We build robot welding cells for suppliers of vehicle and farm-machine frames.
Each new cell needs a six-axis arc welding robot arm on its own pedestal, complete with wire feeder and torch.

1. Volume: 1,500 a year.
2. Payload 12 kg, with its centre up to 100 mm ahead of the tool face and 50 mm off its axis. Reach 1.65 m from the turning axis to the wrist centre, at any bearing round the pedestal.
3. Speed: at least 150°/s on the three main axes, 300°/s on the next two and 450°/s on the last.
4. It welds with 1.2 mm steel wire at up to 350 A. The wire end must return to a taught seam within 0.5 mm.
5. The wire feeder weighs up to 15 kg and has four M6 holes on 110 × 204 mm. Keep the hose to the torch short.
6. Tool face to ISO 9409-1-40-4-M6. No welding current may pass through the arm, and a torch that strikes a fixture must stop the robot.
7. The arm must also fit our gantries: three M16 bolts, 262 mm from the turning axis at 0° and ±123°, the rear two with 25 mm locating sleeves. On the pedestal, this face stands 460 mm above the floor. The floor has four M24 anchors on a 520 mm square.
8. Our cabinet holds the 400 V drives and allots 3.4 kW for fast motion. It connects by one 42-contact plug, size 10 B, and one 8-pole M12 plug.
9. When power fails, the loaded arm must hold still, and an operator at its foot must be able to free one joint at a time. It must know its position after 12 months switched off.
10. If control fails, the main axes must be stopped mechanically, even with the arm stretched and at full speed.
11. Spatter and grinding dust must stay out of gears and motors, and no oil may drip in any posture.
12. Our hoist lifts 600 kg, pedestal and welding gear included.
13. The maker is a foundry and machine works. It can't grind gear flanks.

## Design

**What the stretched arm asks for**

I start with reach. The shoulder lies 150 mm ahead of the turning axis and the lower arm is 700 mm long. The wrist centre lies 795 mm ahead of the elbow and 115 mm above it. Stretched out, that gives 150 + 700 + √(795² + 115²) = 1,653 mm.

The worst static load is on axis 2, with the arm level and the heaviest feeder on the elbow. My estimates are 50 kg of lower arm at 0.35 m, 60 kg of elbow and feeder at 0.70 m, 19 kg of forearm at 1.05 m, 12 kg of wrist at 1.47 m and the 12 kg payload at 1.69 m. Together they make (17.5 + 42 + 20 + 17.6 + 20.3) × 9.81 = 1,150 N m. A 3 kW motor on a 121:1 cycloidal reducer is rated at 1,180 N m, with a peak of 3,060. That carries the arm without a balancer, but with little to spare.

A parallel link could bring motor 3 and its reducer down to the shoulder. It would save 12 kg at 0.7 m, or 82 N m. But a parallelogram locks when its bars line up, so it swings less than 180°, and I want 255° at the elbow to fold the forearm back. Motor 3 therefore sits on its own axis. It holds about 280 N m there, against 412 rated.

The feeder could stand on the floor, but then the torch hose would run the whole height of the machine. Above the elbow, with its centre 0.80 m out, it costs axis 2 about 118 N m, and the hose only follows the forearm.

**Keeping the wrist slim**

The payload's centre lies at most √(185² + 50²) = 192 mm from the wrist centre, which makes 22.6 N m about axes 4 and 5. These are rated at 72 and 39 N m. Axis 6 sees 5.9 N m, against 25.

Motors 5 and 6 could sit in the wrist, but they are 80 mm square and 130 mm long, and their cables would have to pass axis 4, which turns ±400°. I put all three wrist motors behind the elbow. Two concentric shafts run through the forearm, and bevel and spur gears lead to 50:1 strain wave sets. No robot cable goes beyond the elbow. The price is many meshes ahead of each reducer.

Axis 4 has two spur stages, 61.6:1. Its last wheel is split, and a spring holds the halves apart with 25 N m, more than the payload's static moment. The first stage keeps 0.08 mm of play at 52 mm radius. Through 8.3:1 and out to a torch tip 790 mm from the wrist, that is 0.15 mm.

No motor needs more than its 5,000 rpm. Axis 5 comes closest: 5,000 / 79.8 gives 376°/s, for the 360°/s I set. The main axes run at 175°/s and axis 6 at 500°/s.

**A full circle, with a stop in it**

A fixed stop on axis 1 needs a 32 mm pin, two 50 mm buffers and a lug of some 30 mm. At 190 mm radius this blocks 162 / 190 rad, or 49°. So the pin pushes a swinging dog instead, which leans on one buffer or the other and allows ±180°.

Stretched, the arm has about 150 kg m². At 3.05 rad/s it carries ½ × 150 × 3.05² = 700 J. Stopped in half a buffer, 25 mm, that means 28 kN on average; I expect a peak near 60 kN. The buffer lugs are cast on the base, so the base is ductile iron.

The harness has the same problem. Its upright stretch is only about 200 mm long, too short to twist by half a turn each way. A steel driver turns that stretch as a whole, and 1.7 m of harness lies coiled in the base like a clock spring, winding from 1.6 to 2.6 turns. This needs a hollow reducer, with a steel tube through it that keeps oil off the cables.

**Iron below, aluminium above**

The links are castings, since each combines cored rooms, bearing seats and pads. Base, frame, lower arm and forearm are ductile iron, all sand-cast; in grey iron, the frame's ears could crack under the blows of axis 2's end stops. Elbow housing, gear cover and the wrist's housings are A356, gravity-cast, with sand cores where they need rooms. The forearm stays iron: its tail must fit an 80 mm bearing, and a straight driver must pass along its front to the wrist's screws, so I can't win back aluminium's lower stiffness with diameter.

Gears are 16MnCr5, hobbed and case-hardened here; a gear shop grinds the flanks. The hoods are moulded in PC-ABS with 1° of draft. Brackets, lids and clamps are laser-cut sheet. Motors, reducers, bearings, mitre gears, feeder and torch are bought.

The pedestal is welded S235, with a 500 × 10 mm column. Under 3.3 kN m, which is axis 2's peak torque plus the arm's weight at 150 mm, the column tilts by 3.3×10⁶ × 383 / (210,000 × 4.6×10⁸) = 0.000013 rad, or 0.02 mm at the payload. A 250 mm column would give about 0.2 mm, too much of the 0.5 mm. The top plate is faced after welding and stress relief.

**Between flange and torch**

A phenolic disc, 31 mm thick between its faces, insulates the torch. Its screws to the robot and its screws to the torch are separate sets, so no metal crosses it. A shock sensor with a normally closed contact follows, then the holder and the torch.

**Putting it together, and getting back in**

The frame takes reducer 1 on the bench and is lowered onto the base. Cable tube, dog and driver follow, then the shoulder drives and the lower arm. The upper arm is built aside with its wrist and hoisted on. The harness goes in next, then the covers, the pedestal and the welding gear.

The forearm's front bearing and the two of axis 5 are pressed on one ring only; the other slides, so no force passes their balls. The rear plate draws out 150 mm with its plugs in, and the battery has its own hatch. Oil is changed through plugs.

**Check against the brief**

- Volume: castings, sheet and moulded hoods suit 1,500 a year. Cost isn't worked out.
- Reach: met, 1,653 mm. Payload: to be tested. Axis 2 has only 30 N m in hand, on estimated masses and without the torch hose. Before release, links and hoses have to be weighed, and the lower arm lightened if they pass 1,180 N m. Reducer 1 sees about 3.3 kN m of tilt against 3.92; its maker must confirm that rating for this mounting.
- Any bearing: the arm itself turns ±180°; with the welding hoses that run to the floor, the full circle is to be tested. The outside hoses also make the controller restrict axes 3, 4 and 6 while they are fitted.
- Speed: the gearing gives 175, 360 and 500°/s. Lifting the stretched arm at 175°/s takes 3.5 kW on axis 2 alone. Even at 150°/s it takes 3.0 kW, or 3.5 with 15% lost in the reducer, so that lift is missed on 3.4 kW. The controller holds the power to 3.4 kW, which leaves this lift at most 3,400 × 0.85 / 1,150 = 2.51 rad/s, or 144°/s. This stays open: the buyer has yet to say whether 3.6 kW can be allotted.
- Return within 0.5 mm: to be tested. Besides axis 4's 0.15 mm, the three spur meshes of axis 5 add 0.12 mm and the one of axis 1 adds 0.09 mm; splines, bevels and the reducers' lost motion add more, and have only 0.14 mm left. The makers' figures must complete this sum before release; if it fails, the meshes need less play or the reducers less lost motion.
- Wire and current: the torch is bought for 1.2 mm wire and 350 A; its hose package is to be tested at that current.
- Feeder: its four holes are met, and the torch hose runs only along the forearm. The bracket is to be tested at 450 N, three times 15 kg.
- Tool face, mounting bolts, height, anchors and plugs: met, with four M6 on a 40 mm circle, three M16 at 262 mm with two 25 mm sleeves, 460 mm, four 26 mm holes on a 520 mm square, and 42 contacts and 8 poles.
- Insulation and collision stop: provided, to be tested.
- 3.4 kW: missed in that lift, otherwise to be tested. The motors add up to 8.7 kW, so they can't all work hard at once; that is one more reason for a light upper arm.
- Holding: met. Brake 2 gives 16 × 121 = 1,936 N m against 1,150, brake 3 gives 630 against 280, and the wrist's give at least 1.5 × 50 = 75 against 22.6. Freeing a joint: met with the cabinet live, open in a power cut. Six buttons at the base free one brake each. Their 24 V come from the cabinet, which is dead in a full power cut, so each robot needs a 24 V, 2 Ah battery that has a 10 B plug of its own and is kept beside the robot on its charger. Contacts are reserved for it, but it isn't in the model yet. The operator props the arm, locks the cabinet off, pulls the power plug and latches this one on instead; it feeds the buttons alone. One brake takes at most 24 / 30 = 0.8 A, so 2 Ah last 2.5 h.
- Memory: to be tested. 8.5 Ah over 8,760 h allows 0.97 mA; I expect about a year and a half.
- Mechanical stops: missed on axis 2, whose buffers stop the stretched arm only from about 100°/s. They must take (175 / 100)² = 3.1 times the energy. Before release, larger buffers have to be worked out, with the lug that carries them and the frame's ears that they strike, which may cost axis 2 some swing. The model doesn't have them yet. Axis 1 should stop from full speed, but its pin must then be replaced. Axes 1 and 3 are to be tested.
- Dust and oil: to be tested. Gear rooms have lip seals, O-rings and gaskets. The base's cable room has a plain bottom plate and isn't watertight.
- Mass: 497 kg on estimate. A sum link by link comes out nearly 40 kg higher, and the heaviest feeder can add 9.5 to the 5.5 kg listed: up to 547 of the 600. That is too close for estimates, so the first machine must be weighed before your hoist takes it.
- Gear flanks: met, ground outside.

design.py (build123d, millimetres) builds the pieces and their assembly, and ends with product, the parts list, where each made piece names the folder of its shop programs. Its other words: bodies: what moves as one, the first standing still; joins: how the copies of a body hold; joints: a tree, each at 0 in the pose drawn; loops: pins that close a linkage; couples: gears, screws, belts and cables; followers: pushed along until they touch; cables: drawn only; order: each copy with the way it comes from, and how far; show: about six seconds of the product at work; stands: false if it is held, hung or bolted down; mounted: what a wall, door or bench holds; pushed: stays until it is moved on; yearly: how many are made in a year; spec: the ratings, loads, sizes and flows of such a product; drives: what moves each axis; tools: tool points with their payload; harnesses: wires and cables with their ends, holds and runs, cut to length; tolerances: datums, sizes and fits that matter, by piece. Part 1 of 5:

FILE: design.py
"""Six-axis arc welding robot, 12 kg at 1.65 m, on its pedestal, with wire feeder and torch.

Each link is drawn about its own axis: x forward, y to the robot's left, z up.
"""

import math
from bisect import bisect
from collections import namedtuple
from contextlib import contextmanager
from functools import cache
from itertools import accumulate

from build123d import *


# ---------------------------------------------------------------- axes
PEDESTAL_H = 460
SHOULDER_X, SHOULDER_Z = 150, 445
ARM_L = 700
FOREARM_Z, FOREARM_L = 115, 795
FLANGE_X = 85
POSE = (33, 10, 1, -21, 86, 46)
LIMITS = ((-180, 180), (-95, 155), (-180, 75), (-400, 400), (-120, 120), (-400, 400))
SPEEDS = (175, 175, 175, 360, 360, 500)
WELD = [(0.6, 6, 1.5, -1.5, 1, 2, 5), (0.6, 11.5, 4, -4.5, 2, 4.5, 10), (0.6, 16.5, 7, -8.5, 3, 7, 15),
        (0.7, 18, -11, 11.5, -1.5, -9, -20), (0.5, 21, -19, 19, -1.5, -7, -17), (0.5, 25, -27.5, 26, -1, -4, -14)]
RETURN = [(0.6, 20, -25, 5, 10, -20, -25), (1.2, -35, -5, 10, 45, -122, -60), (1.2, 0, -4, -6, 0, 5, 0), (0.5, 0, 0, 0, 0, 0, 0)]

# ---------------------------------------------------------------- fits and shop sizes
STOCK = 3  # on the machined faces of sand castings
DRAFT = 1.5
PRESS = 0.03  # a shaft in a hub that it drives
LIGHT_PRESS = 0.02  # a ground spigot in a motor's shaft
BOND = 0.04  # play of a seat that takes retaining compound
SEAT = 0.01  # k6 under an inner ring
SMALL_SEAT = 0.005  # k5 under a miniature bearing
FREE_SEAT = 0.01  # off a journal that slides into its bearing: g6
TIGHT_SEAT = 0.03  # off a seat that turns, and takes its outer ring along: N7
SLIP = 0.05  # off a spigot
PILOT = 0.01  # off a spigot that centres a motor, a strain wave set or the crossed roller bearing
SHIM = 0.5  # as drawn; each shim is picked at assembly, in steps of 0.05
LEAD = 0.5  # lead-in chamfer
GASKET = 1
CORD, CORD_ROOM, CORD_DEEP = 2, 1.6, 2.6  # O-rings and their grooves
CORD_LEAD, CORD_ANGLE, CORD_EDGE = 1.2, 20, 0.2  # a groove's lead-in to ISO 3601-2: length, angle, and the radius of its two edges
PITCH = {2.5: 0.45, 3: 0.5, 4: 0.7, 5: 0.8, 6: 1, 8: 1.25, 10: 1.5, 12: 1.75, 16: 2}
CLEAR = {3: 3.4, 4: 4.5, 5: 5.5, 6: 6.6, 8: 9, 10: 11, 12: 13.5, 16: 18.5}
CAP_HEAD = {3: (5.5, 2.5), 4: (7, 3), 5: (8.5, 4), 6: (10, 5), 8: (13, 6), 10: (16, 8), 12: (18, 10), 16: (24, 14)}  # head, key
BUTTON_HEAD = {3: (5.7, 1.65, 2), 4: (7.6, 2.2, 2.5), 5: (9.5, 2.75, 3), 6: (10.5, 3.3, 4)}  # head, height, key
PLUG_M, PLUG_L, FINE_PITCH = 10, 8, 1  # oil plugs to DIN 908
CENTRE = ((0, 0),)
DOWN, UP = (Align.CENTER, Align.CENTER, Align.MAX), (Align.CENTER, Align.CENTER, Align.MIN)


# Faces, named by the way they look.
def top(z, x=0, y=0):
    return Plane((x, y, z), (1, 0, 0), (0, 0, 1))


def under(z, x=0, y=0):
    return Plane((x, y, z), (1, 0, 0), (0, 0, -1))


def left(y, x=0, z=0):
    return Plane((x, y, z), (1, 0, 0), (0, 1, 0))


def right(y, x=0, z=0):
    return Plane((x, y, z), (1, 0, 0), (0, -1, 0))


def front(x, y=0, z=0):
    return Plane((x, y, z), (0, 1, 0), (1, 0, 0))


def back(x, y=0, z=0):
    return Plane((x, y, z), (0, -1, 0), (-1, 0, 0))


def polar(r, angle, about=(0, 0)):
    return about[0] + r * math.cos(math.radians(angle)), about[1] + r * math.sin(math.radians(angle))


def ring(d, count, start=0):
    return [polar(d / 2, start + 360 * k / count) for k in range(count)]


def grid(us, vs):
    return [(u, v) for u in us for v in vs]


def oblong(u0, u1, v0, v1, r):
    """A rectangle with round corners, as the circles that an outline is drawn round."""
    return [(u, v, r) for u, v in grid((u0 + r, u1 - r), (v0 + r, v1 - r))]


def inset(circles, by):
    return [(u, v, r - by) for u, v, r in circles]


def flipped(points):
    """The same places, seen from behind."""
    return [(-p[0], *p[1:]) for p in points]


# Machined features: each starts on a face, and takes away what stands up to `above` over it.
Cut = namedtuple("Cut", "kind face d depth at above lead pitch", defaults=(0,))


def faced(face, circles, above=STOCK + 3):
    return Cut("face", face, 0, 0, circles, above, 0)


def seat(face, d, depth, at=CENTRE, lead=LEAD):
    """An H7 bore with a flat floor."""
    return Cut("seat", face, d, depth, at, 0, lead)


def pocket(face, d, depth, at=CENTRE, above=0):
    return Cut("pocket", face, d, depth, at, above, 0)


def channel(face, d, island, depth):
    """A ring-shaped seat round a boss that stays."""
    return Cut("channel", face, (d, island), depth, CENTRE, 0, LEAD)


def slot(face, width, depth, ends):
    return Cut("slot", face, width, depth, ends, 0, 0)


def drilled(face, d, depth, at=CENTRE):
    return Cut("drill", face, d, depth, at, 0, 0)


def tapped(face, m, depth, at=CENTRE, pitch=None):
    return Cut("tap", face, m, depth, at, 0, 0, pitch or PITCH[m])


def plug_holes(face, depth, at=CENTRE):
    return tapped(face, PLUG_M, depth, at, FINE_PITCH)


def zero_marks(*faces):
    """Drilled spots, which stand opposite those of the next link when the axis is at zero"""
    return [drilled(face.offset(1), 3, 1.8) for face in faces]


def reamed(face, d, depth, at=CENTRE):
    return Cut("ream", face, d, depth, at, 0, 0)


def gland(face, d):
    """The groove of an O-ring that comes in on a pilot of diameter d, and its lead-in."""
    groove = pocket(face, d + 2 * CORD_ROOM, CORD_DEEP)
    return [groove, groove._replace(kind="cone", depth=CORD_LEAD)]


def sealed_seat(face, d, depth):
    """A pilot bore with an O-ring's groove at its mouth."""
    return [*gland(face, d), seat(face.offset(-CORD_DEEP), d, depth - CORD_DEEP)]


# Turned pieces: the outside and the bore as (diameter, z) points along z.
Round = namedtuple("Round", "outside inside edge", defaults=((), LEAD))


def steps(z, *lands):
    """From z on, each land is (diameter, end), or (diameter, diameter at the end, end) for a cone."""
    points = []
    for *d, end in lands:
        points += [p for p in ((d[0], z), (d[-1], end)) if p not in points[-1:]]
        z = end
    return points


# After hardening, a gear shop grinds all flanks to grade 6, true to the ground seats; the stock that the hob leaves for this is left out
GEAR_GRADE = 6
BACKLASH, WIDE_BACKLASH = 0.04, 0.06  # off each tooth, so that a mesh runs free until its centres close by 0.11; on axis 1, by 0.16
CLOSE_BACKLASH = 0.02  # in splines
Gear = namedtuple("Gear", "module teeth start end shift backlash", defaults=(0, BACKLASH))


def tip(gear):
    return round(gear.module * (gear.teeth + 2 + 2 * gear.shift), 2)


def socket_bore(spline):
    return spline.module * (spline.teeth - 2)


def centres(a, b):
    return a.module * (a.teeth + b.teeth) / 2


def gear_blank(gear, bore):
    return Round(steps(gear.start, (tip(gear), gear.end)), steps(gear.start, (bore, gear.end)), 0.3)


# ---------------------------------------------------------------- bought units
Motor = namedtuple("Motor", "side length pilot pcd screw flange shaft reach socket grams name")
SERVO = "400 V AC servo motor {} kW, {} N m, peak {} N m, 5000 rpm, with resolver, thermistor and 24 V brake {} N m"
MAIN_MOTOR = Motor(142, 280, 130, 165, 10, 18, 28, 50, 0, 16000, SERVO.format(3, 11.5, 30, 16))
ELBOW_MOTOR = Motor(100, 175, 95, 115, 8, 12, 19, 40, 0, 5600, SERVO.format(1.2, 4, 11, 5))
WRIST_MOTOR = Motor(80, 130, 70, 90, 5, 8, 14, 36, 8, 2500, SERVO.format(0.5, 1.3, 3.8, 1.5))
MOTOR_PILOT, MOTOR_SOCKET = 5, 20  # length of the pilot, depth of the socket in the shaft
KEYS, KEY_PLAY = {28: (8, 3), 19: (6, 2.5)}, 0.3  # DIN 6885, by shaft: width, and height over the shaft
# Each motor has one socket for phases, earth and brake, and one for resolver and thermistor
MOTOR_PLUG_BACK, MOTOR_PLUG_OUT, ANGLED_PLUG_OUT = 17, 14, 13
MOTOR_PLUGS = {MAIN_MOTOR: (("M23 8", -20), ("M23 12", 20)), ELBOW_MOTOR: (("M17 7", -14), ("M17 12", 14)), WRIST_MOTOR: (("Mini-Fit 2x4", -15), ("Micro-Fit 2x5", 6))}

# Cycloidal reducers: z = 0 is the face that seats, the output is at z = out
Reducer = namedtuple("Reducer", "od pilot back flange out holes screw hub hub_holes hub_screw bore")
REDUCER_1 = Reducer(250, 199, 20, 22, 47, ring(230, 12, 15), 10, 170, ring(136, 9), 12, 72)
REDUCER_2 = Reducer(221, 186, 24, 22, 50, ring(204, 12, 15), 10, 160, ring(130, 12, 15), 12, 43)
REDUCER_3 = Reducer(159, 136, 19, 18, 40, ring(148, 12, 15), 6, 118, ring(92, 9, 10), 10, 31)
HUB_RECESS, CARRIER_THREAD = 4, 24  # the pilot of an output in its link, and the depth of its threads

# Bearings and lip seals: bore, outside, width
B688, B6001, B6801, B6804 = (8, 16, 5), (12, 28, 8), (12, 21, 5), (20, 32, 7)
B6815, B6816, B6820, B6916 = (75, 95, 10), (80, 100, 10), (100, 125, 13), (80, 110, 16)
B3005, B3205, CROSSED = (25, 47, 16), (25, 52, 20.6), (50, 66, 8)
SLIDING = (B688, B6001, B6816, B6820)  # their outer rings go into their seats by hand
TUBE_SEAL, NOSE_SEAL, GEAR_SEAL = (70, 90, 10), (110, 130, 12), (85, 100, 9)
SHAFT_SEAL, TAIL_SEAL, FLANGE_SEAL, STUB_SEAL = (25, 47, 7), (20, 30, 5), (55, 63, 5), (9, 13, 3)

# Keepers: flat rings that hold outer rings in their seats, and cover them well past their corner radii
Keeper = namedtuple("Keeper", "od bore holes")
KEEPER_T, KEEPER_TAP = 1.5, 8
CROSS_KEEPER, QUILL_KEEPER = Keeper(64, 42, ring(54, 4, 45)), Keeper(69, 46, ring(59, 4, 45))
SHAFT_KEEPER, FOREARM_KEEPER = Keeper(52, 28.5, ring(42, 4, 45)), Keeper(136, 103, ring(122, 8, 22.5))

# Circlips to DIN 471
Circlip = namedtuple("Circlip", "shaft t groove slot lug back gap")
SHAFT_CLIP, HUB_CLIP = Circlip(20, 1.2, 19, 1.3, 4, 2.6, 3.8), Circlip(45, 1.75, 42.5, 1.85, 6.7, 4.7, 5)


def motor_holes(motor):
    return ring(motor.pcd, 4, 45)


def motor_seat(face, motor, thread, depth=MOTOR_PILOT + 1):
    return [*sealed_seat(face, motor.pilot, depth), tapped(face, motor.screw, thread, motor_holes(motor))]


# Saddle clamps of the harness
CLAMP_T, CLAMP_W, CLAMP_BEND = 1.5, 16, 1.5
Clamp = namedtuple("Clamp", "bundle holes length")
BRANCH_CLAMP, CLAMP, TRUNK_CLAMP = Clamp(18, grid((-23, 23), (0,)), 62), Clamp(22, grid((-23, 23), (0,)), 62), Clamp(28, grid((-27, 27), (0,)), 70)

# ---------------------------------------------------------------- pedestal
FLOOR_W, FLOOR_T, FLOOR_CORNER = 620, 20, 25
ANCHOR_D, ANCHORS = 26, grid((-260, 260), (-260, 260))
JACKS, JACK_L = grid((-265, 265), (-190, 190)), 30  # levelling screws M16
COLUMN_D, COLUMN_T = 500, 10
RAW_PLATE = 30  # the top plate is faced after welding and the adapter on both sides, so that the robot's seat is flat within 0.2
TOP_FLATS, TOP_T, TOP_HOLE = 690, 28, 400
ADAPTER_T, ADAPTER_HOLE = 29, 240
COLUMN_H = PEDESTAL_H - ADAPTER_T - TOP_T - FLOOR_T
FOOT_R, FOOT_ANGLES, FOOT_H = 262, (0, 123, -123), 45
FEET = [polar(FOOT_R, a) for a in FOOT_ANGLES]
ADAPTER = [(*polar(358, a + b), 16) for a in FOOT_ANGLES for b in (-13, 13)]
ADAPTER_SCREWS = [polar(312, a + b) for a in FOOT_ANGLES for b in (-10, 10)]
SLEEVE_D, SLEEVE_IN = 25, 8  # guide sleeves in the rear feet
GUIDE_SLEEVE = Round(steps(-SLEEVE_IN, (SLEEVE_D - SLIP, SLEEVE_IN)), steps(-SLEEVE_IN, (18, SLEEVE_IN)), 1)
FLOOR_CUTS = [tapped(top(FLOOR_T), 16, FLOOR_T + 4, JACKS)]
TOP_SINK = 6  # the threads begin under the face, so that they don't pull it up
TOP_CUTS = [tapped(top(TOP_T), 16, TOP_T + 4, ADAPTER_SCREWS), drilled(top(TOP_T), 17, TOP_SINK, ADAPTER_SCREWS)]
ADAPTER_CUTS = [drilled(top(0), CLEAR[16], ADAPTER_T + 1, ADAPTER_SCREWS), tapped(top(0), 16, ADAPTER_T + 4, FEET), seat(top(0), SLEEVE_D, SLEEVE_IN, FEET[1:])]

# ---------------------------------------------------------------- base
BASE_SKIRT = [(0, -40), (236, -40), (229, 100, 32), (152, 150, 20), (147, 162, 5), (96, 164), (94, 172), (0, 172)]  # radius, z, fillet
BASE_ROOM = [(0, -40), (196, -40), (198, -STOCK), (199, 20), (223, 28, 8), (220, 94, 24), (150, 138, 20), (0, 137)]
FOOT_TOP = 148
FOOT_ROWS = [(z, [(x, 0, r), (root, half, 14), (root, -half, 14)]) for z, x, r, root, half in (
    (-16, FOOT_R + 1, 36, 150, 76), (38, FOOT_R - 3, 35, 140, 70), (92, 232, 31, 120, 60), (FOOT_TOP, 150, 24, 90, 44))]
BOX_X, BOX_FRONT, BOX_HALF, BOX_H, BOX_NECK = -345, -214, 114, 186, 138
BOX_CEILING = 152
BOX_MOUTH = oblong(-86, 86, 22, BOX_CEILING, 12)
# Skirt and box are relieved between the feet, so that the base stands on three lands
RELIEF = 1
RELIEFS = [*([(*polar(222, a / 2 + b), 26) for b in range(-36, 37, 18)] for a in FOOT_ANGLES[1:]), oblong(BOX_X - 14, -188, -170, 170, 26)]
DECK_Z, REDUCER_1_Z = 140, 212  # underside of the deck; the reducer's seat in the frame
CARRIER_1_Z = REDUCER_1_Z - REDUCER_1.out
BOTTOM_D, BOTTOM_T, BOTTOM_IN, BOTTOM_SCREWS = 434, 2, 6, ring(416, 6, 30)
TRUNK_R, TRUNK_ANGLE, TRUNK_Z = 160, 140, 72  # the fixed clamp of the harness
TRUNK_PAD = Plane((*polar(TRUNK_R, TRUNK_ANGLE), TRUNK_Z), (*polar(1, TRUNK_ANGLE), 0), (0, 0, -1))
PLATE_FACE = back(BOX_X)
PLATE = oblong(-102, 102, 6, 174, 12)
PLATE_T, PLATE_SCREWS = 4, [*grid((-94, 94), (16, 90, 164)), (0, 14), (0, 166)]
TUBE_D, TUBE_TOP, TUBE_SCREWS = 70, 286, ring(90, 3, 60)
TUBE_FLANGE, TUBE_LAND = 6, 16  # the land under the lip seal is hardened and ground
CABLE_TUBE = Round(steps(DECK_Z - TUBE_FLANGE, (104, DECK_Z), (TUBE_D - SLIP, TUBE_TOP)), steps(DECK_Z - TUBE_FLANGE, (70, 62, DECK_Z), (62, TUBE_TOP)), 1)
TUBE_CUTS = [drilled(under(DECK_Z - TUBE_FLANGE), CLEAR[5], TUBE_FLANGE + 1, TUBE_SCREWS)]
# The stop pin swings a dog against one of two buffers, so that axis 1 reaches 180 degrees both ways. The pivot's shoulder stands in a bored seat.
# The stretched arm at full speed squeezes a buffer by half; the base is of ductile iron, since its lugs take that blow
DOG_FACE, DOG_T, DOG_SWING, DOG_PAD = top(BOX_H, -318), 25, 14.7, 24
DOG_PIVOT, DOG_PIVOT_IN, DOG_M, DOG_THREAD = 20, 14, 16, 22
DOG = [(0, 0, 20), (160, 0, 9)]  # the nose reaches well inside the pin's path, so that the pin always meets its flank
DOG_CUTS = [reamed(top(DOG_T), DOG_PIVOT, DOG_T + 1)]
STOP_BUFFER_D, STOP_BUFFER_L, STOP_BUFFER_M, STOP_BUFFER_STUD = 50, 50, 10, 20
STOP_SEAT_X, STOP_SEAT_Y, STOP_SKEW, STOP_FLOOR = -262, 84, 16, 168  # the buffers lie in a trough, square to the dog at half their stroke
STOP_SEATS = [Plane((STOP_SEAT_X, hand * STOP_SEAT_Y, BOX_H + DOG_T / 2), (0, 0, 1), (*polar(1, hand * (STOP_SKEW - 90)), 0)) for hand in (1, -1)]
STOP_TROUGH = [(x, hand * y, 10) for x, y in ((-276, 64), (-200, 86)) for hand in (1, -1)]
STOP_LUG = [(STOP_FLOOR - 4, [(-330, 98, 12), (-236, 98, 12), (-312, 76, 12)]), (224, [(-286, 99, 10), (-246, 99, 10), (-280, 86, 10)])]  # z, outline
STOP_BUFFER_CUTS = [tapped(Plane(face.offset(-30).origin, face.x_dir, -face.z_dir), STOP_BUFFER_M, 33) for face in STOP_SEATS]
CARRIER_RING = 95  # the O-ring under the reducer's carrier
# The oil of axis 1 drains from beside the cable tube, between two of the carrier's screws, to a taper plug
DRAIN_ANGLE, DRAIN_R, DRAIN_OUT, DRAIN_Z = 260, 42, 159, 154
DRAIN_M, DRAIN_PITCH, DRAIN_PLUG_L = 12, 1.5, 10
DRAIN_FACE = Plane((*polar(DRAIN_OUT, DRAIN_ANGLE), DRAIN_Z), (0, 0, 1), (*polar(1, DRAIN_ANGLE), 0))
DRAIN_CUTS = [drilled(DRAIN_FACE, DRAIN_M - DRAIN_PITCH, DRAIN_OUT - DRAIN_R - 1), tapped(DRAIN_FACE, DRAIN_M, DRAIN_PLUG_L + 2, pitch=DRAIN_PITCH),
              drilled(top(CARRIER_1_Z), 8, CARRIER_1_Z - DRAIN_Z + 2, [polar(DRAIN_R, DRAIN_ANGLE)])]
EARTH_FACE = back(BOX_X + 14, 72, 136)
SKIRT_BOSS = top(130, *polar(200, 102))  # it takes the calibration tool, and a screw blanks it
BASE_PAD_CUTS = [tapped(TRUNK_PAD, 6, 16, TRUNK_CLAMP.holes), tapped(SKIRT_BOSS, 8, 14)]
BASE_MARKS = zero_marks(Plane((0, 165, 141.5), (1, 0, 0), (0, *polar(1, 57))))
BASE_CUTS = [
    faced(under(0), [*((*p, 42) for p in FEET), (0, 0, 238), (BOX_X, BOX_HALF, 8), (BOX_X, -BOX_HALF, 8)]),
    *(faced(under(RELIEF), circles, RELIEF + 1) for circles in RELIEFS),
    pocket(under(0), BOTTOM_D + 2, BOTTOM_IN), tapped(under(BOTTOM_IN), 5, 9, BOTTOM_SCREWS),
    drilled(under(0), CLEAR[16], FOOT_H + STOCK + 1, FEET), seat(under(0), SLEEVE_D, SLEEVE_IN + 1, FEET[1:]),
    pocket(under(DECK_Z), 164, 0, above=STOCK + 1), tapped(under(DECK_Z), 5, 12, TUBE_SCREWS), *gland(under(DECK_Z), TUBE_D),
    faced(TRUNK_PAD, oblong(-38, 36, -15, 15, 11)),
    faced(top(CARRIER_1_Z + HUB_RECESS), [(0, 0, 98)]), seat(top(CARRIER_1_Z + HUB_RECESS), REDUCER_1.hub, HUB_RECESS),
    seat(top(CARRIER_1_Z), TUBE_D, CARRIER_1_Z - DECK_Z), drilled(top(CARRIER_1_Z), CLEAR[12], 27, REDUCER_1.hub_holes),
    pocket(top(FOOT_H), 38, 0, FEET, STOCK + 1),
    faced(DOG_FACE, [(0, 0, DOG_PAD + 2)]), seat(DOG_FACE, DOG_PIVOT, DOG_PIVOT_IN), tapped(DOG_FACE.offset(-DOG_PIVOT_IN), DOG_M, DOG_THREAD + 3),
    *(faced(Plane((face.origin.X, face.origin.Y, STOP_FLOOR), face.z_dir, (0, 0, 1)), oblong(0, 26, -40, 40, 11), 60) for face in STOP_SEATS),
    pocket(top(CARRIER_1_Z), CARRIER_RING + 2 * CORD, CORD_ROOM), pocket(EARTH_FACE, 22, 0, above=STOCK), tapped(EARTH_FACE, 5, 13),
    faced(PLATE_FACE, oblong(-BOX_HALF - 2, BOX_HALF + 2, -2, BOX_H + 2, 2)), tapped(PLATE_FACE, 5, 10, PLATE_SCREWS)]

# Connector plate, seen from behind: u to the robot's right, v up
POWER_AT, POWER_CUT, POWER_SCREWS = (-22, 132), (66, 36), grid((-41.5, 41.5), (-16, 16))  # heavy-duty housing, size 10 B
SIGNAL_AT, SIGNAL_D = (62, 134), 16
BUTTON_V, BUTTON_D = 84, 10
BUTTONS = [(-64 + 16 * k, BUTTON_V) for k in range(6)]
GUARD_AT, GUARD_W, GUARD_H, GUARD_T, GUARD_OUT = (-24, BUTTON_V), 120, 30, 1.5, 14
GUARD_SCREWS = grid((-53, 53), (0,))
BRAKE_BOARD, BOARD_T, BOARD_CORNER, STANDOFF = (116, 44), 1.6, 2, 10
HATCH_AT, HATCH_CUT, HATCH, HATCH_T = (61, 84), (30, 40), (48, 62), 1.5
HATCH_SCREWS = grid((0,), (-26, 26))
SHELF_V, SHELF_W, SHELF_L, SHELF_LIP, SHELF_T = 27, 156, 96, 22, 2
SHELF_SCREWS = grid((-60, 0, 30), (SHELF_V + 14,))
MEASURE_BOARD, MEASURE_AT, RESOLVER_PITCH = (150, 84), 53, 22
BRAKE_OHMS = (30, 30, 48, 80, 80, 80)
MEASURE_SCREWS = grid((-70, 70), (-37, 24))
BATTERY, BATTERY_SCREWS = (28, 36, 58), grid((0,), (-10, 10))  # a lithium C cell in its holder
POWER_H, POWER_BODY, POWER_INSERT, SIGNAL_H, SIGNAL_IN = 28, (73, 43), (64, 34), 14, 10
EARTH_AT, LUG_T = (-76, 120), 1  # the earth screw, and the ring terminal under its head
CLINCH_D = 5.4
PLATE_CUTS = [tapped(top(PLATE_T, *at), 4, PLATE_T + 3, holes) for at, holes in ((POWER_AT, POWER_SCREWS), (HATCH_AT, HATCH_SCREWS), (EARTH_AT, CENTRE))]
SHELF_CUTS = [drilled(right(0, 0, -SHELF_V), CLINCH_D, SHELF_T + 1, SHELF_SCREWS)]

# ---------------------------------------------------------------- frame
FRAME_DECK, FRAME_RIM = 290, 170
FRAME_NECK = [(0, FRAME_RIM - STOCK - 4), (146, FRAME_RIM - STOCK), (146, 284, 22), (0, 289)]
CHEEK, CHEEK_HALF = [(SHOULDER_X, SHOULDER_Z, 133), (105, 280, 48), (196, 268, 32)], 38
HAUNCH = [(205, (60, 0), 50, 70), (246, (82, 0), 78, 104), (290, (105, 0), 88, 92), (335, (128, 0), 84, 48), (365, (138, 0), 70, 30)]  # z, centre, half length, half width
LOBE, LOBE_HALF = oblong(-206, -40, 216, FRAME_DECK + 4, 22), 88
BARREL_R, BARREL_END, REDUCER_2_Y, MOTOR_2_Y = 129, -87, -45, 40
PINION_1, WHEEL_1 = Gear(2, 27, 28, 50, 0, WIDE_BACKLASH), Gear(2, 93, 241, 259, 0, WIDE_BACKLASH)
MOTOR_1_X = -centres(PINION_1, WHEEL_1)
CENTRE_GEAR_D, CENTRE_BEARING_Z = 85, 264  # the bearing stands above the oil: it is sealed, and the pocket of the lip seal over it is packed with grease
PAD_X, PAD_Y, PAD_Z = -8, 118, 292  # the two clamp pads on the deck
STOP_R, STOP_Z, STOP_D, STOP_SHANK, STOP_END = 190, 242, 32, 28, 150
STOP_PIN = Round(steps(STOP_END - STOP_Z, (STOP_D, 0), (STOP_SHANK - SLIP, 40)), (), 1.5)
STOP_SCREW, SET_SCREW_L = left(CHEEK_HALF - 3, STOP_R, STOP_Z + 26), 20
DECK_HOLE, DECK_HOLE_Z, DECK_TOP = 56, TUBE_TOP + 2, 296  # a grommet closes the deck round the harness
# A driver hangs from the deck through the cable tube, and turns the upright stretch of the harness as a whole. From its clamp the harness lies
# on the greased bottom plate like a clock spring, which winds from 1.6 to 2.6 turns: axis 1 bends it, and doesn't twist it
DRIVER_W, DRIVER_T, DRIVER_FOOT, DRIVER_R, DRIVER_Z, DRIVER_TIE_Z = 26, 5, -43, 83, 86, 132
DRIVER_SCREWS, DRIVER_PAD = grid((-34.5,), (-6.5, 6.5)), under(DRIVER_Z, -DRIVER_R)
DRIVER_ANGLE = 120  # its foot lies where nothing overhangs the deck
DRIVER_SEAT = Plane((0, 0, DECK_TOP), (*polar(-1, DRIVER_ANGLE), 0))
DRIVER_CUTS = [drilled(top(DECK_TOP + DRIVER_T), CLEAR[5], DRIVER_T + 1, DRIVER_SCREWS), tapped(DRIVER_PAD, 6, DRIVER_T + 3, TRUNK_CLAMP.holes)]
# End stops of axis 2: a lug on the lower arm carries two buffers, which meet two ears of the frame end-on
DAMPER_D, DAMPER_L, DAMPER_M, DAMPER_STUD, OVERRUN = 40, 25, 8, 12, 1.5  # the overrun is in degrees past a limit
LUG_HALF, LUG_R, LUG_Y = 18, 160, -86
EARS = [(limit + hand * OVERRUN, sorted(hand * (LUG_HALF + DAMPER_L + x) for x in (-2, 25))) for limit, hand in zip(LIMITS[1], (-1, 1))]
EAR_FACES = [Plane(Pos(SHOULDER_X, 0, SHOULDER_Z) * Rot(0, angle, 0) * right(0).location) for angle, _ in EARS]
# The front ear stands on the haunch; a gusset braces the rear one against the barrel, clear of the harness
GUSSET, GUSSET_ROOT, GUSSET_H = [(-56, 156, 8), (-110, 92, 12), (-56, 128, 8)], [(-100, 50, 8), (-58, 100, 8)], 102
MOTOR_1_FACE, MOTOR_2_FACE = top(FRAME_DECK, MOTOR_1_X), left(MOTOR_2_Y, SHOULDER_X, SHOULDER_Z)
REDUCER_1_FACE, REDUCER_2_FACE = under(REDUCER_1_Z), right(REDUCER_2_Y, SHOULDER_X, SHOULDER_Z)
FRAME_PLUGS, OIL_1_FACE = grid((0,), (-82, 82)), left(LOBE_HALF - 3, MOTOR_1_X - 24, 254)
FRAME_CUTS = [
    faced(under(FRAME_RIM), [(0, 0, 148)], STOCK + 4), pocket(under(FRAME_RIM), REDUCER_1.od + 6, REDUCER_1_Z - FRAME_RIM),
    *sealed_seat(REDUCER_1_FACE, REDUCER_1.pilot, 34), tapped(REDUCER_1_FACE, 10, 15.5, REDUCER_1.holes),  # bored through, since the wheel runs in it
    pocket(under(CENTRE_BEARING_Z), 112, 0, above=STOCK), seat(under(CENTRE_BEARING_Z), B6816[1], B6816[2]),
    seat(under(CENTRE_BEARING_Z + B6816[2]), TUBE_SEAL[1], TUBE_SEAL[2] + 1), pocket(under(DECK_HOLE_Z), TUBE_D + 6, 0, above=3), pocket(under(DECK_HOLE_Z), DECK_HOLE, 24),
    pocket(under(STOP_Z, STOP_R), STOP_D + 4, 0, above=10), seat(under(STOP_Z, STOP_R), STOP_SHANK, 42),
    faced(right(BARREL_END, SHOULDER_X, SHOULDER_Z), [(0, 0, BARREL_R)]), pocket(right(BARREL_END, SHOULDER_X, SHOULDER_Z), REDUCER_2.od + 5, REDUCER_2_Y - BARREL_END),
    *sealed_seat(REDUCER_2_FACE, REDUCER_2.pilot, 27), tapped(REDUCER_2_FACE, 10, 20.5, REDUCER_2.holes),
    faced(MOTOR_2_FACE, [(0, 0, 104)]), *motor_seat(MOTOR_2_FACE, MAIN_MOTOR, 15), plug_holes(MOTOR_2_FACE, 32, FRAME_PLUGS),
    pocket(STOP_SCREW, 16, 0, above=6), tapped(STOP_SCREW, 8, 27), pocket(OIL_1_FACE, 20, 0, above=20), plug_holes(OIL_1_FACE, 19),
    faced(MOTOR_1_FACE, oblong(-90, 76, -92, 92, 4), 10), *motor_seat(MOTOR_1_FACE, MAIN_MOTOR, 15, 12),
    pocket(DRIVER_SEAT, 30, 0, DRIVER_SCREWS, STOCK + 1), tapped(DRIVER_SEAT.offset(DECK_HOLE_Z - DECK_TOP).reverse(), 5, 10, DRIVER_SCREWS),
    *(faced(side(way * (PAD_Y - 28), PAD_X, PAD_Z + 13), oblong(-45, 45, -13, 13, 11), 50) for side, way in ((left, 1), (right, -1)))]
FRAME_MARKS = zero_marks(left(146, 0, FRAME_RIM + 7), front(SHOULDER_X + BARREL_R - 2, BARREL_END + 7, SHOULDER_Z))
FRAME_PAD_CUTS = [tapped(top(PAD_Z, PAD_X, y), 6, 16, CLAMP.holes) for y in (-PAD_Y, PAD_Y)]

# ---------------------------------------------------------------- lower arm
ARM_PARTING, ARM_WALL = -146, 7
ARM_ROWS = [(-126, 126, -124, -188), (8, 126, -122, -214), (100, 112, -116, -236), (200, 86, -112, -244), (300, 76, -118, -245),
            (450, 70, -123, -246), (560, 73, -124, -246), (640, 89, -124, -238), (695, 96, -124, -224), (796, 96, -124, -198)]  # z, half width, inner y, outer y
HUB_2_Y = REDUCER_2_Y - REDUCER_2.out
REDUCER_3_Y = -72
HUB_3_Y = REDUCER_3_Y - REDUCER_3.out
ARM_HUBS = ((0, 122, HUB_2_Y, -128, REDUCER_2), (ARM_L, 92, HUB_3_Y, -134, REDUCER_3))  # z, radius, seat, face under the screws
ARM_RIBS, ARM_RIB_Y = (182, 532), -202  # they carry the harness clamps
ARM_RECESSES = ([(0, 0, 110), (0, ARM_RIBS[0] - 2, 48)], [(0, ARM_L, 82), (0, ARM_RIBS[1] + 2, 48)])
ARM_PADS, ARM_PAD_Y, ARM_PAD, ARM_PAD_SCREWS = (285, 425), -249, oblong(-33, 33, -40, 40, 8), grid((0,), (-25, 25))
BUFFER_X, BUFFER_Y, BUFFER_Z = 84, -192, 252
BUFFER_FACE, BUFFER_D, BUFFER_H, BUFFER_SEAT = front(BUFFER_X, BUFFER_Y, BUFFER_Z), 50, 22, 8
LUG_FACES = [front(LUG_HALF, LUG_Y, LUG_R), back(-LUG_HALF, LUG_Y, LUG_R)]
LUG_END = LUG_Y + DAMPER_D / 2 + 3
ARM_CUTS = [
    *(cut for z, r, y, floor, unit in ARM_HUBS for cut in (
        faced(left(y + HUB_RECESS, 0, z), [(0, 0, r + 1)], STOCK + 1), seat(left(y + HUB_RECESS, 0, z), unit.hub, HUB_RECESS),
        pocket(right(floor, 0, z), 2 * unit.hub_screw, 0, unit.hub_holes, STOCK + 1), drilled(right(floor, 0, z), CLEAR[unit.hub_screw], y - floor + 1, unit.hub_holes))),
    *(cut for z in ARM_RIBS for cut in (faced(right(ARM_RIB_Y, 0, z), oblong(-40, 40, -14, 14, 11), STOCK + 1), tapped(right(ARM_RIB_Y, 0, z), 6, 16, CLAMP.holes))),
    *(cut for z in ARM_PADS for cut in (faced(right(ARM_PAD_Y, 0, z), inset(ARM_PAD, -2)), tapped(right(ARM_PAD_Y, 0, z), 6, 16, ARM_PAD_SCREWS))),
    faced(left(LUG_END, 0, LUG_R), oblong(-24, 24, -28, 28, 4)),
    *(faced(left(LUG_Y - DAMPER_D / 2 - 1, x, LUG_R), oblong(-13, 13, -34, 34, 11), 50) for x in (-LUG_HALF - 13, LUG_HALF + 13)),
    faced(right(BUFFER_Y + 28, BUFFER_X, BUFFER_Z), oblong(0, 26, -42, 42, 11), 60)]
ARM_PLUGS = grid((-22, 22), (0,))  # the fixture's screw holes, plugged afterwards
ARM_PLUG_CUTS = [cut for z, _, y, floor, _ in ARM_HUBS for cut in (
    plug_holes(right(floor - STOCK, 0, z), y - floor, ARM_PLUGS), drilled(left(y + 8, 0, z), 22, 12, ARM_PLUGS))]
ARM_MARKS = zero_marks(*(front(r - 1, y - 2, z) for z, r, y, _, _ in ARM_HUBS))
BUFFER_CUTS = [tapped(BUFFER_FACE, 8, 20), *(tapped(face, DAMPER_M, DAMPER_STUD + 2) for face in LUG_FACES)]
GUIDE_T, GUIDE_BEND, GUIDE_W, GUIDE_OUT, GUIDE_L, SHORT_GUIDE_L = 3, 4, 70, 58, 140, 100  # hose guides on the outer face

# ---------------------------------------------------------------- elbow: gear places as (y, z)
PINION_4, LAY_WHEEL = Gear(1, 14, 37, 49, 0.3), Gear(1, 104, -134, -124, -0.3)
LAY_PINION, WHEEL_4 = Gear(1.5, 14, LAY_WHEEL.end, -99, 0.3), Gear(1.5, 116, -115, -101, -0.3)
# The last wheel of axis 4 is split. A C-spring turns its loose half against the fast one with 25 N m, nearly twice the moment of the torch,
# so that the pinion's teeth are held on both flanks. The halves are wound up by three teeth, and a fitter's pin holds them until the pinion is in.
SCISSOR = WHEEL_4._replace(start=WHEEL_4.start - 8, end=WHEEL_4.start)
SPRING_R, SPRING_W, SPRING_T, SPRING_PIN = 60, 12, 3, (4, 8)
SPRING_END, SPRING_HOOK, SPRING_WIND = 5, 12, 3 * 360 / WHEEL_4.teeth  # degrees
SPRING_EYE, SPRING_EYE_D = SPRING_HOOK - 0.2, 4.5  # each eye slips over its pin, and bears on it with one side
SPRING_PINS, FITTING_HOLE = [polar(SPRING_R, a) for a in (SPRING_HOOK, -SPRING_HOOK)], [(-76, 0)]
PINION_5, WHEEL_5 = Gear(1.5, 42, 24, 36), Gear(1.5, 67, -146, -136)
LAY_BORE, WHEEL_5_BORE = 16, 22
ROLL_AT = (0, FOREARM_Z)
LAY_AT = polar(centres(LAY_PINION, WHEEL_4), -90, ROLL_AT)
MOTOR_4_AT = polar(centres(PINION_4, LAY_WHEEL), 167, LAY_AT)
MOTOR_5_AT = polar(centres(PINION_5, WHEEL_5), 90, ROLL_AT)
DUCT_AT, DUCT_D, DUCT_BUNDLE = (-60, 230), 36, 19
CASE_X, CASE_WALL_X, CASE_FRONT, COVER_T = -150, -95, -78, 20
# The lay shaft goes in with both bearings on it: it passes the split wheel a little to the side, moves into mesh, and slides home.
# The front seat lies far enough behind the wheel for that; the shaft floats between the floors of its two seats
LAY_SEAT_X, LAY_ASIDE = CASE_WALL_X + 3, 5.5
COVER_X = CASE_X - GASKET
MOTORS_X = COVER_X - COVER_T
CASE = [(*ROLL_AT, 109), (62, 236, 30), (0, 239, 30), (-62, 236, 30), (-67, -10, 40), (67, -10, 40), (*LAY_AT, 75)]
CASE_RIM = 16
GEAR_ROOM = [*inset([CASE[0], CASE[1], *CASE[4:]], CASE_RIM), (*MOTOR_5_AT, 38)]
CASE_SCREWS = [(0, 260), (77, 251), (-80, 250), (93, 180), (-93, 180), (101, 100), (-101, 100), (99, 10), (-92, -28), (80, -38), (25, -46), (-35, -45)]
CASE_DOWELS, DOWEL = [(100, 55), (-98, 142)], (6, 20)
CASE_PLUGS = [(74, 130), (50, -22)]
HOOD_POSTS, POST_L = [(26, 56), (10, -20), (-4, 248)], 135
FOAM_T, HOOD_GAP = 3, 2  # the hood's rim squeezes a closed-cell foam gasket by a third
HOOD_WALL, HOOD_L = 3, POST_L - HOOD_GAP
HOOD_CHEEK = Plane((-50, 0, HOOD_L), z_dir=(-2, 0, 1))  # its sloping left side

# ---------------------------------------------------------------- elbow housing
CREST, CREST_HALF, ELBOW_WALL = oblong(-120, 168, 60, 265, 26), 90, 7
NOSE_X, NOSE_GAP = 395, 3  # a split ring laid in the gap presses the seal flush as the forearm is drawn home
NOSE = [(0, 50), (48, 50), (86, 170, 60), (70, 350, 30), (74, 362, 6), (73, NOSE_X + STOCK), (0, NOSE_X + STOCK)]  # radius, x, fillet
NOSE_ROOM = [(0, CASE_X), (47, CASE_X), (47, -62), (48, 75), (78, 172, 50), (63, 340), (58, 358), (58, NOSE_X + 40), (0, NOSE_X + 43)]
ELBOW_R, ELBOW_END = 97, -104
WEB = [(-46, 27, 32), (28, 27, 32), (150, -22, 32), (112, -68, 32), (-28, -68, 32), (-46, -40, 32)]  # under the nose, round motor 3
WEB_T, SIDE_HOOD_L = 12, 181
SIDE_HOOD_SCREWS = grid((-30, 30), (0,))
# End stops of axis 3: a horn carries two buffers, which the lower arm's flanks meet end-on
FLANK_X, FLANK_Z = ARM_ROWS[6][1], ARM_ROWS[6][0] - ARM_L
HORN_FACES = [Plane(Rot(0, -limit - hand * OVERRUN, 0) * side(hand * (FLANK_X + DAMPER_L), ARM_PARTING, FLANK_Z).location)
              for limit, hand, side in zip(LIMITS[2], (-1, 1), (front, back))]
HORN = [(p.X, p.Z, 8) for face in HORN_FACES for p in (face.from_local_coords((0, v, w)) for v, w in grid((-17, 17), (-3, -12)))]
HORN_END, LEDGE_Y = ARM_PARTING - DAMPER_D / 2 - 2, -120
LEDGE, INLET_AT, INLET_D = top(196, 118, -106), (118, 217), 44  # the harness enters here
GROMMET_T = 6
OUTLET_AT, OUTLET_Z, OUTLET_D, OUTLET_BUNDLE = (84, 60), 61, 34, 12  # and motor 3's cables leave here, through a grommet
# On their way they are tied to a cast bar that bridges the forearm; a hand hole under the feeder's bracket opens on it
TIE_BAR, TIE_BAR_X, TIE_BAR_Z, TIE_Y = oblong(-7, 7, -12, 0, 5), 104, 182, (-25, 0)
HAND_HOLE, LID, LID_T = oblong(-9, 89, -52, 52, 20), oblong(-23, 103, -66, 66, 10), 2
LID_FACE, LID_SCREWS = top(265), [*grid((-16, 96), (-59, 0, 59)), *grid((40,), (-59, 59))]
PADS_Z, PADS_X, PAD_SCREWS_Y = 272, (-45, 125), (-45, 45)
PAD_HOLLOW, PAD_HOLLOW_HALF = oblong(PADS_X[1] - 10, PADS_X[1] + 10, 245, PADS_Z - ELBOW_WALL, 6), 32  # the front pad is cored out between its threads
SIDE_THREADS = tapped(left(CREST_HALF, 135, 145), 8, 10, grid((0,), (-55, 55)))  # for the user's equipment
FRONT_BEARING_X = NOSE_X - NOSE_SEAL[2] - 3 - B6820[2]
# The rear bearing alone locates the forearm; the front one slides in its seat, and a wave spring preloads both
WAVE_SPRING, WAVE_SPRING_H, WAVE_SPRING_WAVES = (116, 124, 1), 3, 5
REDUCER_3_FACE, MOTOR_3_FACE, ELBOW_PLUG = right(REDUCER_3_Y), left(0), [(0, 68)]
ELBOW_CUTS = [
    faced(right(ELBOW_END), [(0, 0, ELBOW_R + 2)]), pocket(right(ELBOW_END), REDUCER_3.od + 5, REDUCER_3_Y - ELBOW_END),
    *sealed_seat(REDUCER_3_FACE, REDUCER_3.pilot, 21), tapped(REDUCER_3_FACE, 6, 14, REDUCER_3.holes),
    faced(right(HORN_END), HORN), faced(right(LEDGE_Y), oblong(78, 158, 166, 206, 4)),
    *(faced(Plane(face.origin, face.z_dir, (0, -1, 0)).offset(-DAMPER_D / 2 - 1), oblong(0, 26, -34, 34, 11), 50) for face in HORN_FACES),
    faced(MOTOR_3_FACE, oblong(-54, 54, -54, 82, 11), STOCK + 1), *motor_seat(MOTOR_3_FACE, ELBOW_MOTOR, 15, 9), plug_holes(MOTOR_3_FACE, 19, ELBOW_PLUG),
    faced(back(CASE_X), inset(CASE, -2)), tapped(back(CASE_X), 5, 12, flipped(CASE_SCREWS)), reamed(back(CASE_X), DOWEL[0], 10, flipped(CASE_DOWELS)),
    pocket(back(CASE_WALL_X, *ROLL_AT), FOREARM_KEEPER.od + 6, 0, above=STOCK + 1), seat(back(CASE_WALL_X, *ROLL_AT), B6916[1], B6916[2]),
    seat(back(CASE_WALL_X + B6916[2], *ROLL_AT), GEAR_SEAL[1], GEAR_SEAL[2] + 2), tapped(back(CASE_WALL_X, *ROLL_AT), 4, KEEPER_TAP, FOREARM_KEEPER.holes),
    pocket(back(LAY_SEAT_X, *LAY_AT), 46, 0, above=STOCK + 1), seat(back(LAY_SEAT_X, *LAY_AT), B6001[1], B6001[2]), pocket(back(LAY_SEAT_X + B6001[2], *LAY_AT), 23, 1),
    faced(front(NOSE_X, *ROLL_AT), [(0, 0, 76)]), seat(front(NOSE_X, *ROLL_AT), NOSE_SEAL[1], NOSE_SEAL[2]),
    seat(front(NOSE_X - NOSE_SEAL[2], *ROLL_AT), B6820[1], NOSE_X - NOSE_SEAL[2] - FRONT_BEARING_X + WAVE_SPRING_H),
    *(faced(top(PADS_Z, x), oblong(-22, 22, -70, 70, 4)) for x in PADS_X), tapped(top(PADS_Z), 8, 18, grid(PADS_X, PAD_SCREWS_Y)),
    faced(LID_FACE, oblong(-26, 106, -95, 95, 26)), tapped(LID_FACE, 4, 11, LID_SCREWS),
    faced(LEDGE, oblong(-46, 46, -18, 12, 7)), tapped(LEDGE, 6, 16, CLAMP.holes)]
HORN_CUTS = [tapped(face, DAMPER_M, DAMPER_STUD + 2) for face in HORN_FACES]
ELBOW_MARKS = zero_marks(front(ELBOW_R - 2.5, ELBOW_END + 6), top(FOREARM_Z + 73, NOSE_X - 7))
DRAINS = drilled(MOTOR_3_FACE, 7, WEB_T + 1, [(162, 22), (100, 84), (112, 0)])  # of the side hood
MOTOR_FACES = {4: back(MOTORS_X, *MOTOR_4_AT), 5: back(MOTORS_X, *MOTOR_5_AT), 6: back(MOTORS_X, *ROLL_AT)}
SHAFT_5_TAIL = MOTORS_X + MOTOR_PILOT + 1  # it ends behind a lip seal, so that no oil reaches the gap between the two long shafts
GEAR_COVER_CUTS = [
    faced(front(COVER_X), inset(CASE, -2)), seat(front(COVER_X, *ROLL_AT), B6804[1], B6804[2]), tapped(front(COVER_X, *ROLL_AT), 4, KEEPER_TAP, SHAFT_KEEPER.holes),
    seat(front(COVER_X, *LAY_AT), B6001[1], B6001[2] + 0.5), pocket(front(COVER_X - B6001[2], *LAY_AT), 23, 1.5), reamed(front(COVER_X), DOWEL[0] + 0.02, 11, CASE_DOWELS),
    faced(back(MOTORS_X), inset(CASE, -2)), *(cut for face in MOTOR_FACES.values() for cut in motor_seat(face, WRIST_MOTOR, 10)),
    *(pocket(MOTOR_FACES[n].offset(-MOTOR_PILOT - 1), d, COVER_T - MOTOR_PILOT) for n, d in ((4, 36), (5, 68))), seat(back(SHAFT_5_TAIL, *ROLL_AT), TAIL_SEAL[1], TAIL_SEAL[2] + 3),
    pocket(back(MOTORS_X, *DUCT_AT), DUCT_D, COVER_T + 1),
    drilled(back(MOTORS_X), CLEAR[5], COVER_T + 1, flipped(CASE_SCREWS)), pocket(back(MOTORS_X), 10, 6, flipped(CASE_SCREWS)),
    plug_holes(back(MOTORS_X), COVER_T + 3, flipped(CASE_PLUGS)), tapped(back(MOTORS_X), 6, 11, flipped(HOOD_POSTS))]
HOOD_POST = Round(steps(-9, (4.6, 6, -8.3), (6, -2), (4.6, 0), (11, 12, 0.5), (12, POST_L - 0.5), (12, 11, POST_L)), (), 0)
HOOD_POST_CUTS = [tapped(top(POST_L), 5, 11)]

AXIS_4_PINION = Round(steps(WRIST_MOTOR.reach - 18, (WRIST_MOTOR.socket + LIGHT_PRESS, WRIST_MOTOR.reach), (11, PINION_4.start), (tip(PINION_4), PINION_4.end)), (), 0.3)
LAY_SHAFT = Round(steps(COVER_X - B6001[2], (12 + SEAT, COVER_X), (15, LAY_WHEEL.start), (LAY_BORE + PRESS, LAY_PINION.start), (tip(LAY_PINION), LAY_PINION.end),
                        (15, LAY_SEAT_X), (12 + SEAT, LAY_SEAT_X + B6001[2])), (), 0.3)
FOREARM_TAIL, WHEEL_4_SCREWS = -103, ring(64, 8)
WHEEL_4_HUB, WHEEL_4_SINK = SCISSOR.start - 5, 4
AXIS_4_WHEEL = Round(steps(WHEEL_4_HUB, (HUB_CLIP.shaft, SCISSOR.start - HUB_CLIP.slot), (HUB_CLIP.groove, SCISSOR.start), (HUB_CLIP.shaft, WHEEL_4.start), (tip(WHEEL_4), WHEEL_4.end), (88, CASE_WALL_X - SHIM)),
                     steps(WHEEL_4_HUB, (29, FOREARM_TAIL), (B6916[0] + SLIP, CASE_WALL_X - SHIM)))
WHEEL_4_CUTS = [drilled(under(WHEEL_4.start), CLEAR[6], 13, WHEEL_4_SCREWS), pocket(under(WHEEL_4.start), 11, WHEEL_4_SINK, WHEEL_4_SCREWS),
                drilled(under(WHEEL_4.start), SPRING_PIN[0], 6, SPRING_PINS[1:]), drilled(under(WHEEL_4.start), 5, 15, FITTING_HOLE)]
SCISSOR_WEB = SCISSOR.end - SPRING_T - 0.2
SCISSOR_WHEEL = Round(steps(SCISSOR.start, (tip(SCISSOR), SCISSOR.end)), steps(SCISSOR.start, (HUB_CLIP.shaft + BOND, SCISSOR_WEB), (2 * SPRING_R + SPRING_W + 6, SCISSOR.end)), 0.3)
SCISSOR_CUTS = [drilled(under(SCISSOR.start), 11, 6, WHEEL_4_SCREWS), drilled(under(SCISSOR.start), SPRING_PIN[0], 6, SPRING_PINS[:1]), drilled(under(SCISSOR.start), 5, 9, FITTING_HOLE)]

# ---------------------------------------------------------------- wrist, about the wrist centre
# The wrist runs in fluid gear grease, and its bare metal joints take flange sealant; the other gears run in oil
MITRE_MODULE, MITRE_TEETH, MITRE_SPIRAL = 2.5, 16, 35  # spiral mitre gears, z from the apex; a shim behind each sets the mesh
MITRE_FRONT, MITRE_BACK, MITRE_HUB, MITRE_BORE = 14, 25, 36, 15
MITRE_CONE, MITRE_PLAY = MITRE_MODULE * MITRE_TEETH / math.sqrt(2), 0.05  # length of the pitch cone; degrees off each flank
MITRE_LEAD = -240  # a right-hand gear turns into its mate like a screw of this lead
MITRE_HEEL = (MITRE_MODULE * (MITRE_TEETH + math.sqrt(2)), MITRE_MODULE * (MITRE_TEETH - math.sqrt(2)) / 2)
MITRE = Round([(MITRE_HEEL[0] * MITRE_FRONT / MITRE_HEEL[1], MITRE_FRONT), MITRE_HEEL, (MITRE_HUB, MITRE_BACK - 3), (MITRE_HUB, MITRE_BACK - SHIM)],
              steps(MITRE_FRONT, (MITRE_BORE, MITRE_BACK - SHIM)), 0.3)
CHEEK_GEAR, IDLER_5, IDLER_6 = Gear(1.25, 44, 85, 93), Gear(1.25, 62, 85, 93), Gear(1.25, 56, 85, 93)
CROSS_5_X, CROSS_6_X = -2 * centres(CHEEK_GEAR, IDLER_5), -2 * centres(CHEEK_GEAR, IDLER_6)
FORK, FORK_HALF, FORK_GAP, FORK_X = [(0, 0, 67), (-130, 0, 48)], 78, 50, -183
FORK_R = 71  # of the flange to the forearm; a straight driver passes along the forearm to its screws
FORK_NECK = [(0, FORK_X - 4.5), (FORK_R, FORK_X - 1.5), (FORK_R, -166, 10), (50, -128), (0, -128)]
FORK_ROOT = oblong(-200, -78, -56, 56, 34)  # what stays between the cheeks
FORK_SCREWS, FORK_PILOT, FORK_DOWEL = ring(128, 8, 22.5), 84, [(0, 62)]
QUILL_END = CROSS_5_X - MITRE_BACK - B3205[2]
TRUNNION_D, TRUNNION_FLANGE, TRUNNION_SEAT, TRUNNION_SCREWS = 90, 110, 70, ring(100, 6, 30)
WRIST_COVER_H, WRIST_COVER_RIM, WRIST_COVER_WALL = 21, 11, 5.5
WRIST_DOME, WRIST_DOME_IN = [(0, 0, 52), (-130, 0, 39)], [(0, 0, 47), (-130, 0, 35)]
WRIST_COVER_SCREWS = [*(polar(61.5, a) for a in (0, 52, -52, 104, -104)), *grid((-76,), (-51, 51)), *(polar(42.5, a, FORK[1]) for a in (110, 180, -110))]
WRIST_COVER_CUTS = [faced(under(0), inset(FORK, -2)), pocket(top(8), 8, 0, WRIST_COVER_SCREWS, WRIST_COVER_H - 8), drilled(top(8), CLEAR[4], 9, WRIST_COVER_SCREWS),
                    pocket(top(WRIST_COVER_H + 2), 18, 0, above=3), plug_holes(top(WRIST_COVER_H + 2), 11.5)]
FORK_CUTS = [
    *(cut for side, x in ((right(-FORK_HALF), CROSS_5_X), (left(FORK_HALF), CROSS_6_X)) for cut in (
        faced(side, inset(FORK, -3)), pocket(side, TRUNNION_FLANGE + 0.6, FORK_HALF - TRUNNION_SEAT), seat(side.offset(TRUNNION_SEAT - FORK_HALF), TRUNNION_D, TRUNNION_SEAT - FORK_GAP + 2),
        tapped(side.offset(TRUNNION_SEAT - FORK_HALF), 4, 10, TRUNNION_SCREWS), seat(side, B3005[1], FORK_HALF - MITRE_BACK, [(x, 0)]),
        pocket(side.offset(MITRE_BACK - FORK_HALF), 44.5, MITRE_BACK, [(x, 0)]), reamed(side, 8, 15, [(x / 2, 0)]),
        tapped(side, 4, KEEPER_TAP, [(x + u, v) for u, v in CROSS_KEEPER.holes]), tapped(side, 4, 9, WRIST_COVER_SCREWS))),
    faced(back(FORK_X), [(0, 0, FORK_R + 2)]), seat(back(FORK_X), FORK_PILOT, QUILL_END - FORK_X), seat(back(QUILL_END), B3205[1], B3205[2]),
    seat(back(QUILL_END + B3205[2]), B3005[1] + BOND, CROSS_6_X - CROSS_5_X + 2 * MITRE_BACK + B3005[2]), pocket(back(CROSS_6_X + MITRE_BACK + B3005[2]), 38, 1),
    tapped(back(FORK_X), 6, 14, FORK_SCREWS), reamed(back(FORK_X), DOWEL[0], 11, FORK_DOWEL), tapped(back(QUILL_END), 4, KEEPER_TAP, QUILL_KEEPER.holes)]

# Forearm, along z from axis 3
FOREARM_END = FOREARM_L + FORK_X
FOREARM_FLANGE = 14
FOREARM_TURNED = Round(steps(FOREARM_TAIL, (B6916[0] + SEAT, CASE_WALL_X + B6916[2]), (GEAR_SEAL[0], -55), (92, FRONT_BEARING_X - 12), (B6820[0] + SEAT, FRONT_BEARING_X + B6820[2]),
                             (107, FRONT_BEARING_X + B6820[2] + 1.5), (NOSE_SEAL[0], NOSE_X + NOSE_GAP), (2 * FORK_R + 12, FOREARM_END - FOREARM_FLANGE - 8), (2 * FORK_R, FOREARM_END), (FORK_PILOT - SLIP, FOREARM_END + 4)))
FOREARM_SKIN = [(0, FOREARM_TAIL - 4), (45, FOREARM_TAIL - 1.5), (45, -58), (42, -48), (42, 335, 30), (53, 358), (58, 378), (58, 392), (65, 394, 2), (65, 412, 8), (59, 426, 20),
                (47, 570, 60), (47, FOREARM_END - FOREARM_FLANGE - 2.8, 2), (FORK_R + 2, FOREARM_END - FOREARM_FLANGE - 1.6), (FORK_R + 2, FOREARM_END + STOCK), (45, FOREARM_END + 7), (0, FOREARM_END + 7)]  # radius, z, fillet
FOREARM_ROOM = [(0, -150), (21, -149), (21, -91), (36, -50, 20), (36, 345, 20), (44, 385), (51, 428, 20), (40, 570, 40), (37, 595), (37, 665), (0, 666)]
TAIL_SEAT = seat(under(FOREARM_TAIL), SHAFT_SEAL[1], SHAFT_SEAL[2] + 0.5)  # the seal of shaft 5 shuts the forearm itself, so the wheel's joint lies wholly in the oil
FOREARM_CUTS = [tapped(under(FOREARM_TAIL), 6, 14, WHEEL_4_SCREWS), drilled(top(FOREARM_END), CLEAR[6], FOREARM_FLANGE + 1, FORK_SCREWS), reamed(top(FOREARM_END), DOWEL[0] + 0.02, FOREARM_FLANGE + 1, FORK_DOWEL),
                *zero_marks(left(65, 0, NOSE_X + 8))]

# The two long shafts end in broached sockets, in which the splines of the wrist's input shafts slide; cones lead them in
SHAFT_5_END, SHAFT_6_END, SPLINE_L, SOCKET_L = 610, 588, 14, 18
SOCKET_5 = Gear(0.5, 39, SHAFT_5_END - SOCKET_L, SHAFT_5_END, 0, -CLOSE_BACKLASH)
SOCKET_6 = Gear(0.5, 15, SHAFT_6_END - SOCKET_L, SHAFT_6_END, 0, -CLOSE_BACKLASH)
# A sealed needle bearing steadies the inner shaft in the outer one, on a hardened journal; they whirl at 5200 rpm, a quarter above top speed
NEEDLES, NEEDLES_X, SHAFT_5_BORE = (12, 18, 16), 410, 16.6
NEEDLE_JOURNAL, JOURNAL_SPARE = NEEDLES[0] - SMALL_SEAT, 6
CLIP_5_X = COVER_X - B6804[2]
SHAFT_5 = Round(steps(SHAFT_5_TAIL, (B6804[0] + SEAT, CLIP_5_X - SHAFT_CLIP.slot), (SHAFT_CLIP.groove, CLIP_5_X), (B6804[0] + SEAT, COVER_X), (WHEEL_5_BORE + PRESS, WHEEL_5.end), (25, SHAFT_5_END)),
                steps(SHAFT_5_TAIL, (SHAFT_5_BORE, SHAFT_5_END)), 0.3)
SHAFT_6 = Round(steps(MOTORS_X + WRIST_MOTOR.reach - 18, (WRIST_MOTOR.socket + LIGHT_PRESS, MOTORS_X + WRIST_MOTOR.reach), (15, NEEDLES_X - JOURNAL_SPARE),
                      (NEEDLE_JOURNAL, SHAFT_6_END - 2), (NEEDLE_JOURNAL, 11, SHAFT_6_END)))
SHAFT_5_CUTS = [drilled(top(SHAFT_5_END), socket_bore(SOCKET_5), SHAFT_5_END - NEEDLES_X - NEEDLES[2] - 1), reamed(top(SHAFT_5_END), NEEDLES[1], SHAFT_5_END - NEEDLES_X)]
SHAFT_6_CUTS = [reamed(top(SHAFT_6_END), socket_bore(SOCKET_6), SOCKET_L + 4)]


def spline(socket, start):
    return socket._replace(start=start, end=start + SPLINE_L, backlash=CLOSE_BACKLASH)


def spline_head(gear, neck, lead=2.5):
    """The lands of a spline, with a cone at each end."""
    return (neck, tip(gear), gear.start + lead), (tip(gear), gear.end - lead), (tip(gear), neck, gear.end)
